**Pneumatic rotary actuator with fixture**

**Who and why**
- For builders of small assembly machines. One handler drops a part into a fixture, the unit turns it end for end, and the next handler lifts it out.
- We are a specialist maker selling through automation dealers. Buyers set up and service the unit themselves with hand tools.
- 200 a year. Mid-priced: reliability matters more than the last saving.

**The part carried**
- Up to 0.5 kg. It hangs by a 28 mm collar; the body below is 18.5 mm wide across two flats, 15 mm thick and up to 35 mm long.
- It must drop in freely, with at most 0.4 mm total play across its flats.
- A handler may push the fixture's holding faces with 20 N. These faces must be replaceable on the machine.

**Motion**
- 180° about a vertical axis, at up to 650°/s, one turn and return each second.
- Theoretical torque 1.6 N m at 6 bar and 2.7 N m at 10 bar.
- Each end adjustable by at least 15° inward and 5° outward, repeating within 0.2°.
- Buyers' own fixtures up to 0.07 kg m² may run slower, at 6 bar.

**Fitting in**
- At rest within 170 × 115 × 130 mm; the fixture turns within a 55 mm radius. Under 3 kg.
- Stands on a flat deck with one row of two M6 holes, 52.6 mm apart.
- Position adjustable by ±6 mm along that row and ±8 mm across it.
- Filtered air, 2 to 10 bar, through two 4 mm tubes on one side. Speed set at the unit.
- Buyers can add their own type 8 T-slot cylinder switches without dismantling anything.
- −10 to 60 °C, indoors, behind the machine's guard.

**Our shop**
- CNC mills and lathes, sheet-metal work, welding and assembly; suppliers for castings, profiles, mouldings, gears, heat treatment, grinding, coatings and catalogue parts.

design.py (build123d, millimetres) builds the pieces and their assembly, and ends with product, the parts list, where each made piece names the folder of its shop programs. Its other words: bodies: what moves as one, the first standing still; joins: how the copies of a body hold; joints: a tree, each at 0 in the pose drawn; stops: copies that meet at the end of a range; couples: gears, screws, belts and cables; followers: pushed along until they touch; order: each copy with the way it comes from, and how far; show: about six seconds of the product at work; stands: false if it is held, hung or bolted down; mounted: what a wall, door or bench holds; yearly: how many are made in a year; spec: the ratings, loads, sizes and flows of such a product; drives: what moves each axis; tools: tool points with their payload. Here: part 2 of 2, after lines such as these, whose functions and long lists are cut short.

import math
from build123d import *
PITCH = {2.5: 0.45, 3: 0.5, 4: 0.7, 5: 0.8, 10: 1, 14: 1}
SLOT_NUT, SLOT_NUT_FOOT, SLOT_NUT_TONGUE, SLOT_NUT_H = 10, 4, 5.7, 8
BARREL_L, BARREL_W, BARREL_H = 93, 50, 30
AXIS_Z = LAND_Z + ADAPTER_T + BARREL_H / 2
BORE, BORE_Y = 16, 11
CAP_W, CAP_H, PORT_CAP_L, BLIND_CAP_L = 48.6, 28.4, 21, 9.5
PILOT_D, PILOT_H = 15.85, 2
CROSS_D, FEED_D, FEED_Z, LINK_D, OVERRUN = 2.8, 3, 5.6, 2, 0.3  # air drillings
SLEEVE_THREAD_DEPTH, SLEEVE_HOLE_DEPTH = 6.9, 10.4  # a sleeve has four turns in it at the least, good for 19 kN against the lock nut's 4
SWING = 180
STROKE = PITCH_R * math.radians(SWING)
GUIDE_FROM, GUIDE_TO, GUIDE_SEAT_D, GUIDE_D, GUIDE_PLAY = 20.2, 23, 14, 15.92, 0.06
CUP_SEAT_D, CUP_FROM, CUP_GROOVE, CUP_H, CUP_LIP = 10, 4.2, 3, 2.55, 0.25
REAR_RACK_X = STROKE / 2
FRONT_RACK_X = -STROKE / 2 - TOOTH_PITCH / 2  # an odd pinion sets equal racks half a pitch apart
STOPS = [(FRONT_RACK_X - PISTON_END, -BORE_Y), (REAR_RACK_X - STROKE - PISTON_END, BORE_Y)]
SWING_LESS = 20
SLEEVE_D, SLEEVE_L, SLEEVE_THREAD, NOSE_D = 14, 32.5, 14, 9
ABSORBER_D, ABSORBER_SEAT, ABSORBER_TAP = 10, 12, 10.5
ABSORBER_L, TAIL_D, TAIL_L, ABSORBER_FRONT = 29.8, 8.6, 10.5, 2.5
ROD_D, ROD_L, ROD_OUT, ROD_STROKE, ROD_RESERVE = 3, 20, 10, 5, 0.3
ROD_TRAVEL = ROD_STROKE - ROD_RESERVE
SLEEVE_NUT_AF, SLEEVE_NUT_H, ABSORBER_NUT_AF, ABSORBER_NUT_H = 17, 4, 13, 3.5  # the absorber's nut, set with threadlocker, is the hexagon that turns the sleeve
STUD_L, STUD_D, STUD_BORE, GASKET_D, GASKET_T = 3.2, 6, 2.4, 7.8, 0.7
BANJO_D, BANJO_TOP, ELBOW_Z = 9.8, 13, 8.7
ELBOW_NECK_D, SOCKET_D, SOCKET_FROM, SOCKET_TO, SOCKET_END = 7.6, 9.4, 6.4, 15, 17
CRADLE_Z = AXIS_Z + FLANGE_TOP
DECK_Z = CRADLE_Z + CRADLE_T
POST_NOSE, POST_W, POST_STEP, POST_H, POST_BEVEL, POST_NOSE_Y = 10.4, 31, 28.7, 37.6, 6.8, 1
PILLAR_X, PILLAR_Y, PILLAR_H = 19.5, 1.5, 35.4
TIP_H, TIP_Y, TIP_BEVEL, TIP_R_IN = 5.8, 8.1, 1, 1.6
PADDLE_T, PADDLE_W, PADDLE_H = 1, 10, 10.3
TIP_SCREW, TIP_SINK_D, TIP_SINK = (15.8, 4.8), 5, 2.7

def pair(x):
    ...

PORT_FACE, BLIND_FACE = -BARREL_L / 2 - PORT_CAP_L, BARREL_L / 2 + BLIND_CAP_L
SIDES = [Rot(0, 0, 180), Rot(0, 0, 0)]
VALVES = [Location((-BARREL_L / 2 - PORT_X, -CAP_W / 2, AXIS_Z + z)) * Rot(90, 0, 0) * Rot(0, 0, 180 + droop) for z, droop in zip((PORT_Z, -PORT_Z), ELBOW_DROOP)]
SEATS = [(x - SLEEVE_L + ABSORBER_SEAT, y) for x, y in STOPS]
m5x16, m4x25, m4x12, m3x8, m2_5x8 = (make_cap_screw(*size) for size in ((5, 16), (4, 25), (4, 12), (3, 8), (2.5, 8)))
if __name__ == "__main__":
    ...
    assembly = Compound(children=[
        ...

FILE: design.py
        *[side * Location((*TIP_SCREW, DECK_Z + PILLAR_H + TIP_H - TIP_SINK)) * m2_5x8 for side in SIDES],  # Tip screw
    ])


def copies(name, *numbers):
    return [f"{name}-{n}" for n in numbers]


def thread(male, size, start, end):
    return {"male": male, "d": size, "pitch": PITCH[size], "from": list(start), "to": list(end)}


def put(names, way, travel):
    return {"put": names, "from": list(way), "travel": travel}


def piston_parts(n):
    ends = (2 * n - 1, 2 * n)
    return [f"Rack-{n}", *copies("Guide ring", *ends), *copies("Piston head", *ends), *copies("Piston seal", *ends), *(copies("Ring magnet", 1, 2) if n == 2 else [])]


def stop_bodies(n, side):
    return {f"{side} stop": [f"{name}-{n}" for name in ("Stop sleeve", "Shock absorber", "Absorber O-ring", "Absorber nut")],
            f"{side} lock nut": [f"Sleeve nut-{n}"], f"{side} absorber rod": [f"Absorber rod-{n}", f"Striker-{n}"]}


def stop_setting(n, side):
    """The nut is backed off and the nest turned away, then the sleeve is screwed in or out; it comes right out with its absorber."""
    proud = PORT_FACE - STOPS[n - 1][0] + SLEEVE_L
    inward, free, slack = (round(360 * mm / PITCH[SLEEVE_D]) for mm in (SWING_LESS * STROKE / SWING, SLEEVE_L + ROD_STROKE - proud, proud - SLEEVE_NUT_H))
    stop, nut = f"{side} stop", f"{side} lock nut"
    screw = {"type": "screw", "at": [*STOPS[n - 1], AXIS_Z], "axis": [1, 0, 0], "pitch": PITCH[SLEEVE_D], "holds_by": [f"Sleeve nut-{n}", "Port cap-1"]}
    return [{"name": stop, "on": "frame", "moves": stop, "range": [-free, inward], "after": {nut: -inward, "swivel": SWING / 2}, "comes_out": True, **screw},
            {"name": nut, "on": stop, "moves": nut, "range": [-slack, 0], **screw}]


def piston_steps(n):
    steps = [{"put": [f"Rack-{n}"]}]
    for k, way in ((1, LEFT), (2, RIGHT)):
        end = 2 * n - 2 + k
        names = [f"Guide ring-{end}", *([f"Ring magnet-{k}"] if n == 2 else []), f"Piston head-{end}", f"Piston seal-{end}"]
        steps += [put([name], way, 14) for name in names if name != LEADING_CUPS[n - 1]]
    return steps


def leading_cup(n):
    way, x = ((1, FRONT_RACK_X), (-1, REAR_RACK_X))[n - 1]
    through = way * (BARREL_L / 2 - GUIDE_TO - CUP_FROM) - x
    return {**put([LEADING_CUPS[n - 1]], (way, 0, 0), 40), "aside": {name: [through, 0, 0] for name in piston_parts(n) if name not in LEADING_CUPS}}


def stop_steps(n):
    return [{"put": [f"Stop sleeve-{n}"]}, put([f"Sleeve nut-{n}"], LEFT, 14), put([f"Absorber O-ring-{n}"], LEFT, 18),
            put([f"@absorber {n}"], LEFT, 42), put([f"Absorber nut-{n}"], LEFT, 20)]


LEFT, RIGHT, FRONT, ABOVE, BELOW = (-1, 0, 0), (1, 0, 0), (0, -1, 0), (0, 0, 1), (0, 0, -1)
# The absorbers stand in the working air, which pushes a rod in with 7.1 N at 10 bar: only the pressure-tight kind (YSRD-7-5-C) will do.
# The greatest inertia, 0.07 kg m2, is throttled to 280 degrees a second, at 6 bar at most.
ABSORBER = ("pressure-tight hydraulic shock absorber for cylinder chambers, 10 bar, M10 x 1, piston 7, stroke 5, plain rod 3 x 10, "
            "self-adjusting, 2 J a stroke, 12 kJ an hour, with return spring of 9 N")
FLOW_CONTROL = "one-way flow control valve, elbow, M5, 4 mm tube, meter-out, with gasket, 10 bar"
LEADING_CUPS = copies("Piston seal", 2, 3)
VALVE_PARTS = ("stud", "body", "collar", "lock ring", "knob")
NITRILE = {"material": "rubber NBR", "finish": "black rubber"}
SOCKETS = [list((place * Location((SOCKET_END - 1, 0, ELBOW_Z))).position) for place in VALVES]
CHAMBERS = [[[out * (BARREL_L / 2 - PILOT_H - 0.4), out * level * BORE_Y, AXIS_Z + level * (FEED_Z + 0.5)] for out in (-1, 1)] for level in (1, -1)]

# Supply: filtered air at 6 bar (2 to 10) from the host machine's 5/2 valve, through two 4 mm tubes; its dump valve is the stop circuit.
# The upper port swings the nest forward and the lower one back. The unit has no electrics; switches for the piston magnets fit the rear slots.
# The nest passes 6.5 above the barrel and would pinch a finger: the unit works behind the host machine's guard.
product = {
    "name": "Pneumatic rotary actuator with fixture",
    "yearly": 200,
    "pieces": {
        "Base plate": {"folder": "base_plate", "material": "steel C45", "finish": "nickel"},
        "Adapter plate": {"folder": "adapter_plate", "material": "steel C45", "finish": "nickel"},
        "Centring sleeve": {"folder": "centring_sleeve", "material": "stainless steel 303", "finish": "stainless steel"},
        "Barrel": {"folder": "barrel", "material": "aluminium 6063-T6", "finish": "anodised aluminium"},
        "Port cap": {"folder": "port_cap", "material": "aluminium 6061-T6", "finish": "anodised aluminium",
                     "threads": [thread(False, SLEEVE_D, (-PORT_CAP_L, y, 0), (SLEEVE_THREAD_DEPTH - PORT_CAP_L, y, 0)) for y in pair(BORE_Y)]},
        "Blind cap": {"folder": "blind_cap", "material": "aluminium 6061-T6", "finish": "anodised aluminium"},
        "Rack": {"folder": "rack", "material": "stainless steel 420", "finish": "stainless steel"},
        "Guide ring": {"folder": "guide_ring", "material": "acetal (POM)", "finish": "white plastic"},
        "Piston head": {"folder": "piston_head", "material": "aluminium 6061-T6", "finish": "anodised aluminium"},
        "Pinion shaft": {"folder": "pinion_shaft", "material": "alloy steel 42CrMo4", "finish": "blackened steel"},
        "Flange": {"folder": "flange", "material": "alloy steel 42CrMo4", "finish": "blackened steel"},
        "Striker": {"folder": "striker", "material": "stainless steel 303", "finish": "stainless steel"},
        "Stop sleeve": {"folder": "stop_sleeve", "material": "free-cutting steel 11SMnPb30", "finish": "zinc steel",
                        "threads": [thread(True, SLEEVE_D, (0, 0, 0), (0, 0, SLEEVE_THREAD)), thread(False, ABSORBER_D, (0, 0, 0), (0, 0, ABSORBER_TAP))]},
        "Sleeve nut": {"folder": "sleeve_nut", "material": "free-cutting steel 11SMnPb30", "finish": "zinc steel",
                       "threads": [thread(False, SLEEVE_D, (0, 0, 0), (0, 0, SLEEVE_NUT_H))]},
        "Cradle": {"folder": "cradle", "material": "steel C45", "finish": "nickel"},
        "Post": {"folder": "post", "material": "stainless steel 420", "finish": "polished stainless steel"},
        "Finger tip": {"folder": "finger_tip", "material": "stainless steel 420", "finish": "polished stainless steel"},
        "Clamp screw": {"bought": "ISO4762 M5x16", "finish": "stainless steel"},
        "Drive screw": {"bought": "ISO4762 M5x16", "finish": "stainless steel"},
        "Port cap screw": {"bought": "ISO4762 M4x25", "finish": "zinc steel"},
        "Blind cap screw": {"bought": "ISO4762 M4x12", "finish": "zinc steel"},
        "Flange screw": {"bought": "ISO4762 M4x12", "finish": "zinc steel"},
        "Post screw": {"bought": "ISO4762 M3x8", "finish": "stainless steel"},
        "Tip screw": {"bought": "ISO4762 M2.5x8", "finish": "stainless steel"},
        "Dowel": {"bought": "ISO2338 3x8"},
        "Plug ball": {"bought": "BALL 3"},
        "Slot nut": {"bought": "T-slot nut DIN 508 M5, slot 6", "material": "steel", "finish": "zinc steel", "grams": 3.6,
                     "threads": [thread(False, 5, (0, 0, SLOT_NUT_H - SLOT_NUT_FOOT), (0, 0, -SLOT_NUT_FOOT))]},
        "Bore O-ring": {"bought": "ORING 16.5x1", **NITRILE},
        "Duct O-ring": {"bought": "ORING 3.5x1", **NITRILE},
        "Sleeve O-ring": {"bought": "ORING 9x1.5", **NITRILE},
        "Absorber O-ring": {"bought": "ORING 5.5x1", **NITRILE},
        "Piston seal": {"bought": "pneumatic piston seal 16 x 10 x 2.55, polyurethane u-cup, 16 bar", "material": "TPU", "finish": "blue rubber", "grams": 0.3},
        "Ring magnet": {"bought": "ring magnet 12 x 6 x 3, magnetised along, neodymium", "material": "neodymium magnet", "finish": "nickel", "grams": 1.91},
        "Upper bearing inner ring": {"bought": "BEARING 6803"},
        "Upper bearing outer ring": {"bought": "BEARING 6803"},
        "Lower bearing inner ring": {"bought": "BEARING 6800"},
        "Lower bearing outer ring": {"bought": "BEARING 6800"},
        "Shim": {"bought": "shim ring 10 x 16 x 0.5, steel, DIN 988", "material": "steel strip, cold rolled", "finish": "steel", "grams": 0.48},
        "Circlip": {"bought": "shaft circlip DIN 471 10 x 1, groove 9.6 x 1.1", "material": "spring steel", "finish": "blackened spring steel", "grams": 0.43},
        "Shock absorber": {"bought": ABSORBER, "material": "stainless steel", "finish": "chrome", "grams": 14,
                           "threads": [thread(True, ABSORBER_D, (0, 0, TAIL_L - ABSORBER_L), (0, 0, -ABSORBER_FRONT))]},
        "Absorber rod": {"bought": ABSORBER, "material": "hardened stainless steel", "finish": "chrome", "grams": 1.1},
        "Absorber nut": {"bought": "lock nut M10 x 1, 13 across flats, 3.5 thick", "material": "steel", "finish": "nickel", "grams": 1.9,
                         "threads": [thread(False, ABSORBER_D, (0, 0, 0), (0, 0, ABSORBER_NUT_H))]},
        "Flow control stud": {"bought": FLOW_CONTROL, "material": "brass", "finish": "nickel", "grams": 4.5, "threads": [thread(True, 5, (0, 0, 0), (0, 0, -STUD_L))]},
        "Flow control body": {"bought": FLOW_CONTROL, "material": "pbt", "finish": "#d4d2cc plastic", "grams": 1.6},
        "Flow control collar": {"bought": FLOW_CONTROL, "material": "pom", "finish": "#c6cac6 plastic", "grams": 0.2},
        "Flow control lock ring": {"bought": FLOW_CONTROL, "material": "brass", "finish": "nickel", "grams": 0.8},
        "Flow control knob": {"bought": FLOW_CONTROL, "material": "pbt", "finish": "#d4d2cc plastic", "grams": 0.1},
    },
    "bodies": {
        "frame": ["Base plate-1"],  # with the clamp screws slack, adapter and drive slide 9.7 each way along Y; listed as clamped
        "nest": ["Pinion shaft-1", "Flange-1", "Upper bearing inner ring-1", "Lower bearing inner ring-1", "Shim-1", "Circlip-1", "Dowel-1", "Cradle-1",
                 *copies("Flange screw", 1, 2, 3, 4), *copies("Post", 1, 2), *copies("Post screw", 1, 2, 3, 4), *copies("Finger tip", 1, 2), *copies("Tip screw", 1, 2)],
        "front piston": piston_parts(1),
        "rear piston": piston_parts(2),
        **stop_bodies(1, "front"),
        **stop_bodies(2, "rear"),
    },
    "joins": [
        *[[f"Piston head-{k}", f"Rack-{(k + 1) // 2}", "press"] for k in (1, 2, 3, 4)],
        *[[ball, "Blind cap-1", "press"] for ball in copies("Plug ball", 1, 2)],
        ["Flange-1", "Pinion shaft-1", "press"],
        ["Upper bearing inner ring-1", "Flange-1", "press"],
        *[[f"Striker-{n}", f"Absorber rod-{n}", "glue"] for n in (1, 2)],  # retaining compound; the rod's end bears on the floor of the hole
        # Knob and release collar come assembled in the bought valve, where the collar is clipped in and slides
        *[[f"Flow control {part}-{n}", f"Flow control {seat}-{n}", "press"] for n in (1, 2) for part, seat in (("knob", "stud"), ("collar", "body"))],
        ["Dowel-1", "Flange-1", "press"],
        ["Circlip-1", "Pinion shaft-1", "snap"],
    ],
    "joints": [
        # The swivel's range is that of the stops as set; the two stop joints move its ends, out to -6 and 186 degrees.
        {"name": "swivel", "type": "hinge", "on": "frame", "moves": "nest", "at": [0, 0, CRADLE_Z], "axis": [0, 0, 1], "range": [0, SWING]},
        {"name": "front rack", "type": "slide", "on": "frame", "moves": "front piston", "at": [FRONT_RACK_X, -BORE_Y, AXIS_Z], "axis": [1, 0, 0], "range": [0, STROKE]},
        {"name": "rear rack", "type": "slide", "on": "frame", "moves": "rear piston", "at": [REAR_RACK_X, BORE_Y, AXIS_Z], "axis": [1, 0, 0], "range": [-STROKE, 0]},
        *stop_setting(1, "front"),
        *stop_setting(2, "rear"),
        # The rods' return springs are inside the bought absorbers.
        {"name": "front absorber", "type": "slide", "on": "front stop", "moves": "front absorber rod", "at": [*SEATS[0], AXIS_Z], "axis": [1, 0, 0], "range": [-ROD_RESERVE, ROD_TRAVEL]},
        {"name": "rear absorber", "type": "slide", "on": "rear stop", "moves": "rear absorber rod", "at": [*SEATS[1], AXIS_Z], "axis": [1, 0, 0], "range": [-ROD_STROKE, 0]},
    ],
    "couples": [
        {"follows": "front rack", "drive": "swivel", "ratio": STROKE / SWING, "between": ["Rack-1", "Pinion shaft-1"]},
        {"follows": "rear rack", "drive": "swivel", "ratio": -STROKE / SWING, "between": ["Rack-2", "Pinion shaft-1"]},
    ],
    "followers": [
        {"joint": "front absorber", "between": ["Striker-1", "Piston head-1"], "toward": 1},
        {"joint": "rear absorber", "between": ["Striker-2", "Piston head-3"], "toward": 1},
    ],
    "stops": [
        {"joint": "swivel", "at": 0, "between": ["Piston head-1", "Stop sleeve-1"]},
        {"joint": "swivel", "at": SWING, "between": ["Piston head-3", "Stop sleeve-2"]},
    ],
    "drives": [{"joint": "swivel", "by": ["Barrel-1", "Piston head-1"], "rated": 1.6, "peak": 2.7, "speed": 650, "brake": False}],
    "tools": [{"on": "Finger tip-2", "at": [POST_NOSE - PADDLE_T, 0, DECK_Z + PILLAR_H], "payload_kg": 0.5}],
    # Each piston goes in with only its trailing cup, and is pushed through until its bare head stands out of the barrel to take the other.
    # So every cup enters heel first, and no lip comes within 2.4 of the gear chamber's window.
    # The cap screws and those of the nest take medium threadlocker, as the drive reverses against its stops.
    "order": [
        {"group": "front piston", "steps": piston_steps(1)},
        {"group": "rear piston", "steps": piston_steps(2)},
        {"group": "shaft", "steps": [{"put": ["Flange-1"]}, put(["Pinion shaft-1"], BELOW, 16), put(["Upper bearing inner ring-1", "Upper bearing outer ring-1"], BELOW, 35), put(["Dowel-1"], ABOVE, 10)]},
        {"group": "blind cap", "steps": [{"put": ["Blind cap-1"]}, put(copies("Plug ball", 1, 2), FRONT, 6)]},
        {"group": "port cap", "steps": [{"put": ["Port cap-1"]}, put(copies("Sleeve O-ring", 1, 2), LEFT, 16)]},
        *[{"group": f"absorber {n}", "steps": [{"put": [f"Shock absorber-{n}", f"Absorber rod-{n}"]}, put([f"Striker-{n}"], RIGHT, 8)]} for n in (1, 2)],
        {"group": "front stop", "steps": stop_steps(1)},
        {"group": "rear stop", "steps": stop_steps(2)},
        {"group": "drive", "steps": [
            {"put": ["Barrel-1"]},
            put(["@front piston"], LEFT, 72),
            leading_cup(1),
            put(["@rear piston"], RIGHT, 72),
            leading_cup(2),
            put(["@shaft"], ABOVE, 35),
            put(["Lower bearing inner ring-1", "Lower bearing outer ring-1"], BELOW, 12),
            put(["Shim-1"], BELOW, 6),
            put(["Circlip-1"], BELOW, 6),
            put(copies("Bore O-ring", 3, 4) + copies("Duct O-ring", 3, 4), RIGHT, 5),
            put(["@blind cap"], RIGHT, 8),
            put(copies("Blind cap screw", 1, 2, 3, 4), RIGHT, 20),
            put(copies("Bore O-ring", 1, 2) + copies("Duct O-ring", 1, 2), LEFT, 5),
            put(["@port cap"], LEFT, 8),
            put(copies("Port cap screw", 1, 2, 3, 4), LEFT, 32),
            put(["@front stop"], LEFT, 32),
            put(["@rear stop"], LEFT, 32),
            *[put([f"Flow control {part}-{n}" for part in VALVE_PARTS], FRONT, 30) for n in (2, 1)],
            put(copies("Centring sleeve", 1, 2), BELOW, 6),
            put(["Adapter plate-1"], BELOW, 8),
            put(copies("Drive screw", 1, 2), BELOW, 28),
        ]},
        {"put": ["Base plate-1"]},
        put(copies("Slot nut", 1, 2), BELOW, 12),
        put(["@drive"], ABOVE, 10),
        put(copies("Clamp screw", 1, 2), ABOVE, 55),
        put(["Cradle-1"], ABOVE, 10),
        put(copies("Flange screw", 1, 2, 3, 4), ABOVE, 20),
        put(copies("Post", 1, 2), ABOVE, 25),
        put(copies("Post screw", 1, 2), LEFT, 14),
        put(copies("Post screw", 3, 4), RIGHT, 14),
        put(copies("Finger tip", 1, 2), ABOVE, 10),
        put(copies("Tip screw", 1, 2), ABOVE, 14),
    ],
    "show": [
        {"move": {"swivel": SWING}, "seconds": 1.6}, {"move": {"swivel": SWING}, "seconds": 0.6},
        {"move": {"swivel": 0}, "seconds": 1.6}, {"move": {"swivel": 0}, "seconds": 0.6},
        {"move": {"swivel": SWING}, "seconds": 0.8}, {"move": {"swivel": 0}, "seconds": 0.8},
    ],
    "stands": False,
    "mounted": ["Base plate-1"],
    "spec": {
        "grams": 2300,
        "size": [150, 87.5, 115],
        "celsius": [-10, 60],
        "mates": [["Port cap-1", "M5"]],
        "flows": [{"of": "air", "bar": 6, "in": socket, "out": chamber, "bore": 1} for socket, ends in zip(SOCKETS, CHAMBERS) for chamber in ends],
        "loads": [{"in": "Barrel-1", "bar": 10}, {"joint": "swivel", "newton_metres": 2.7}],
    },
}
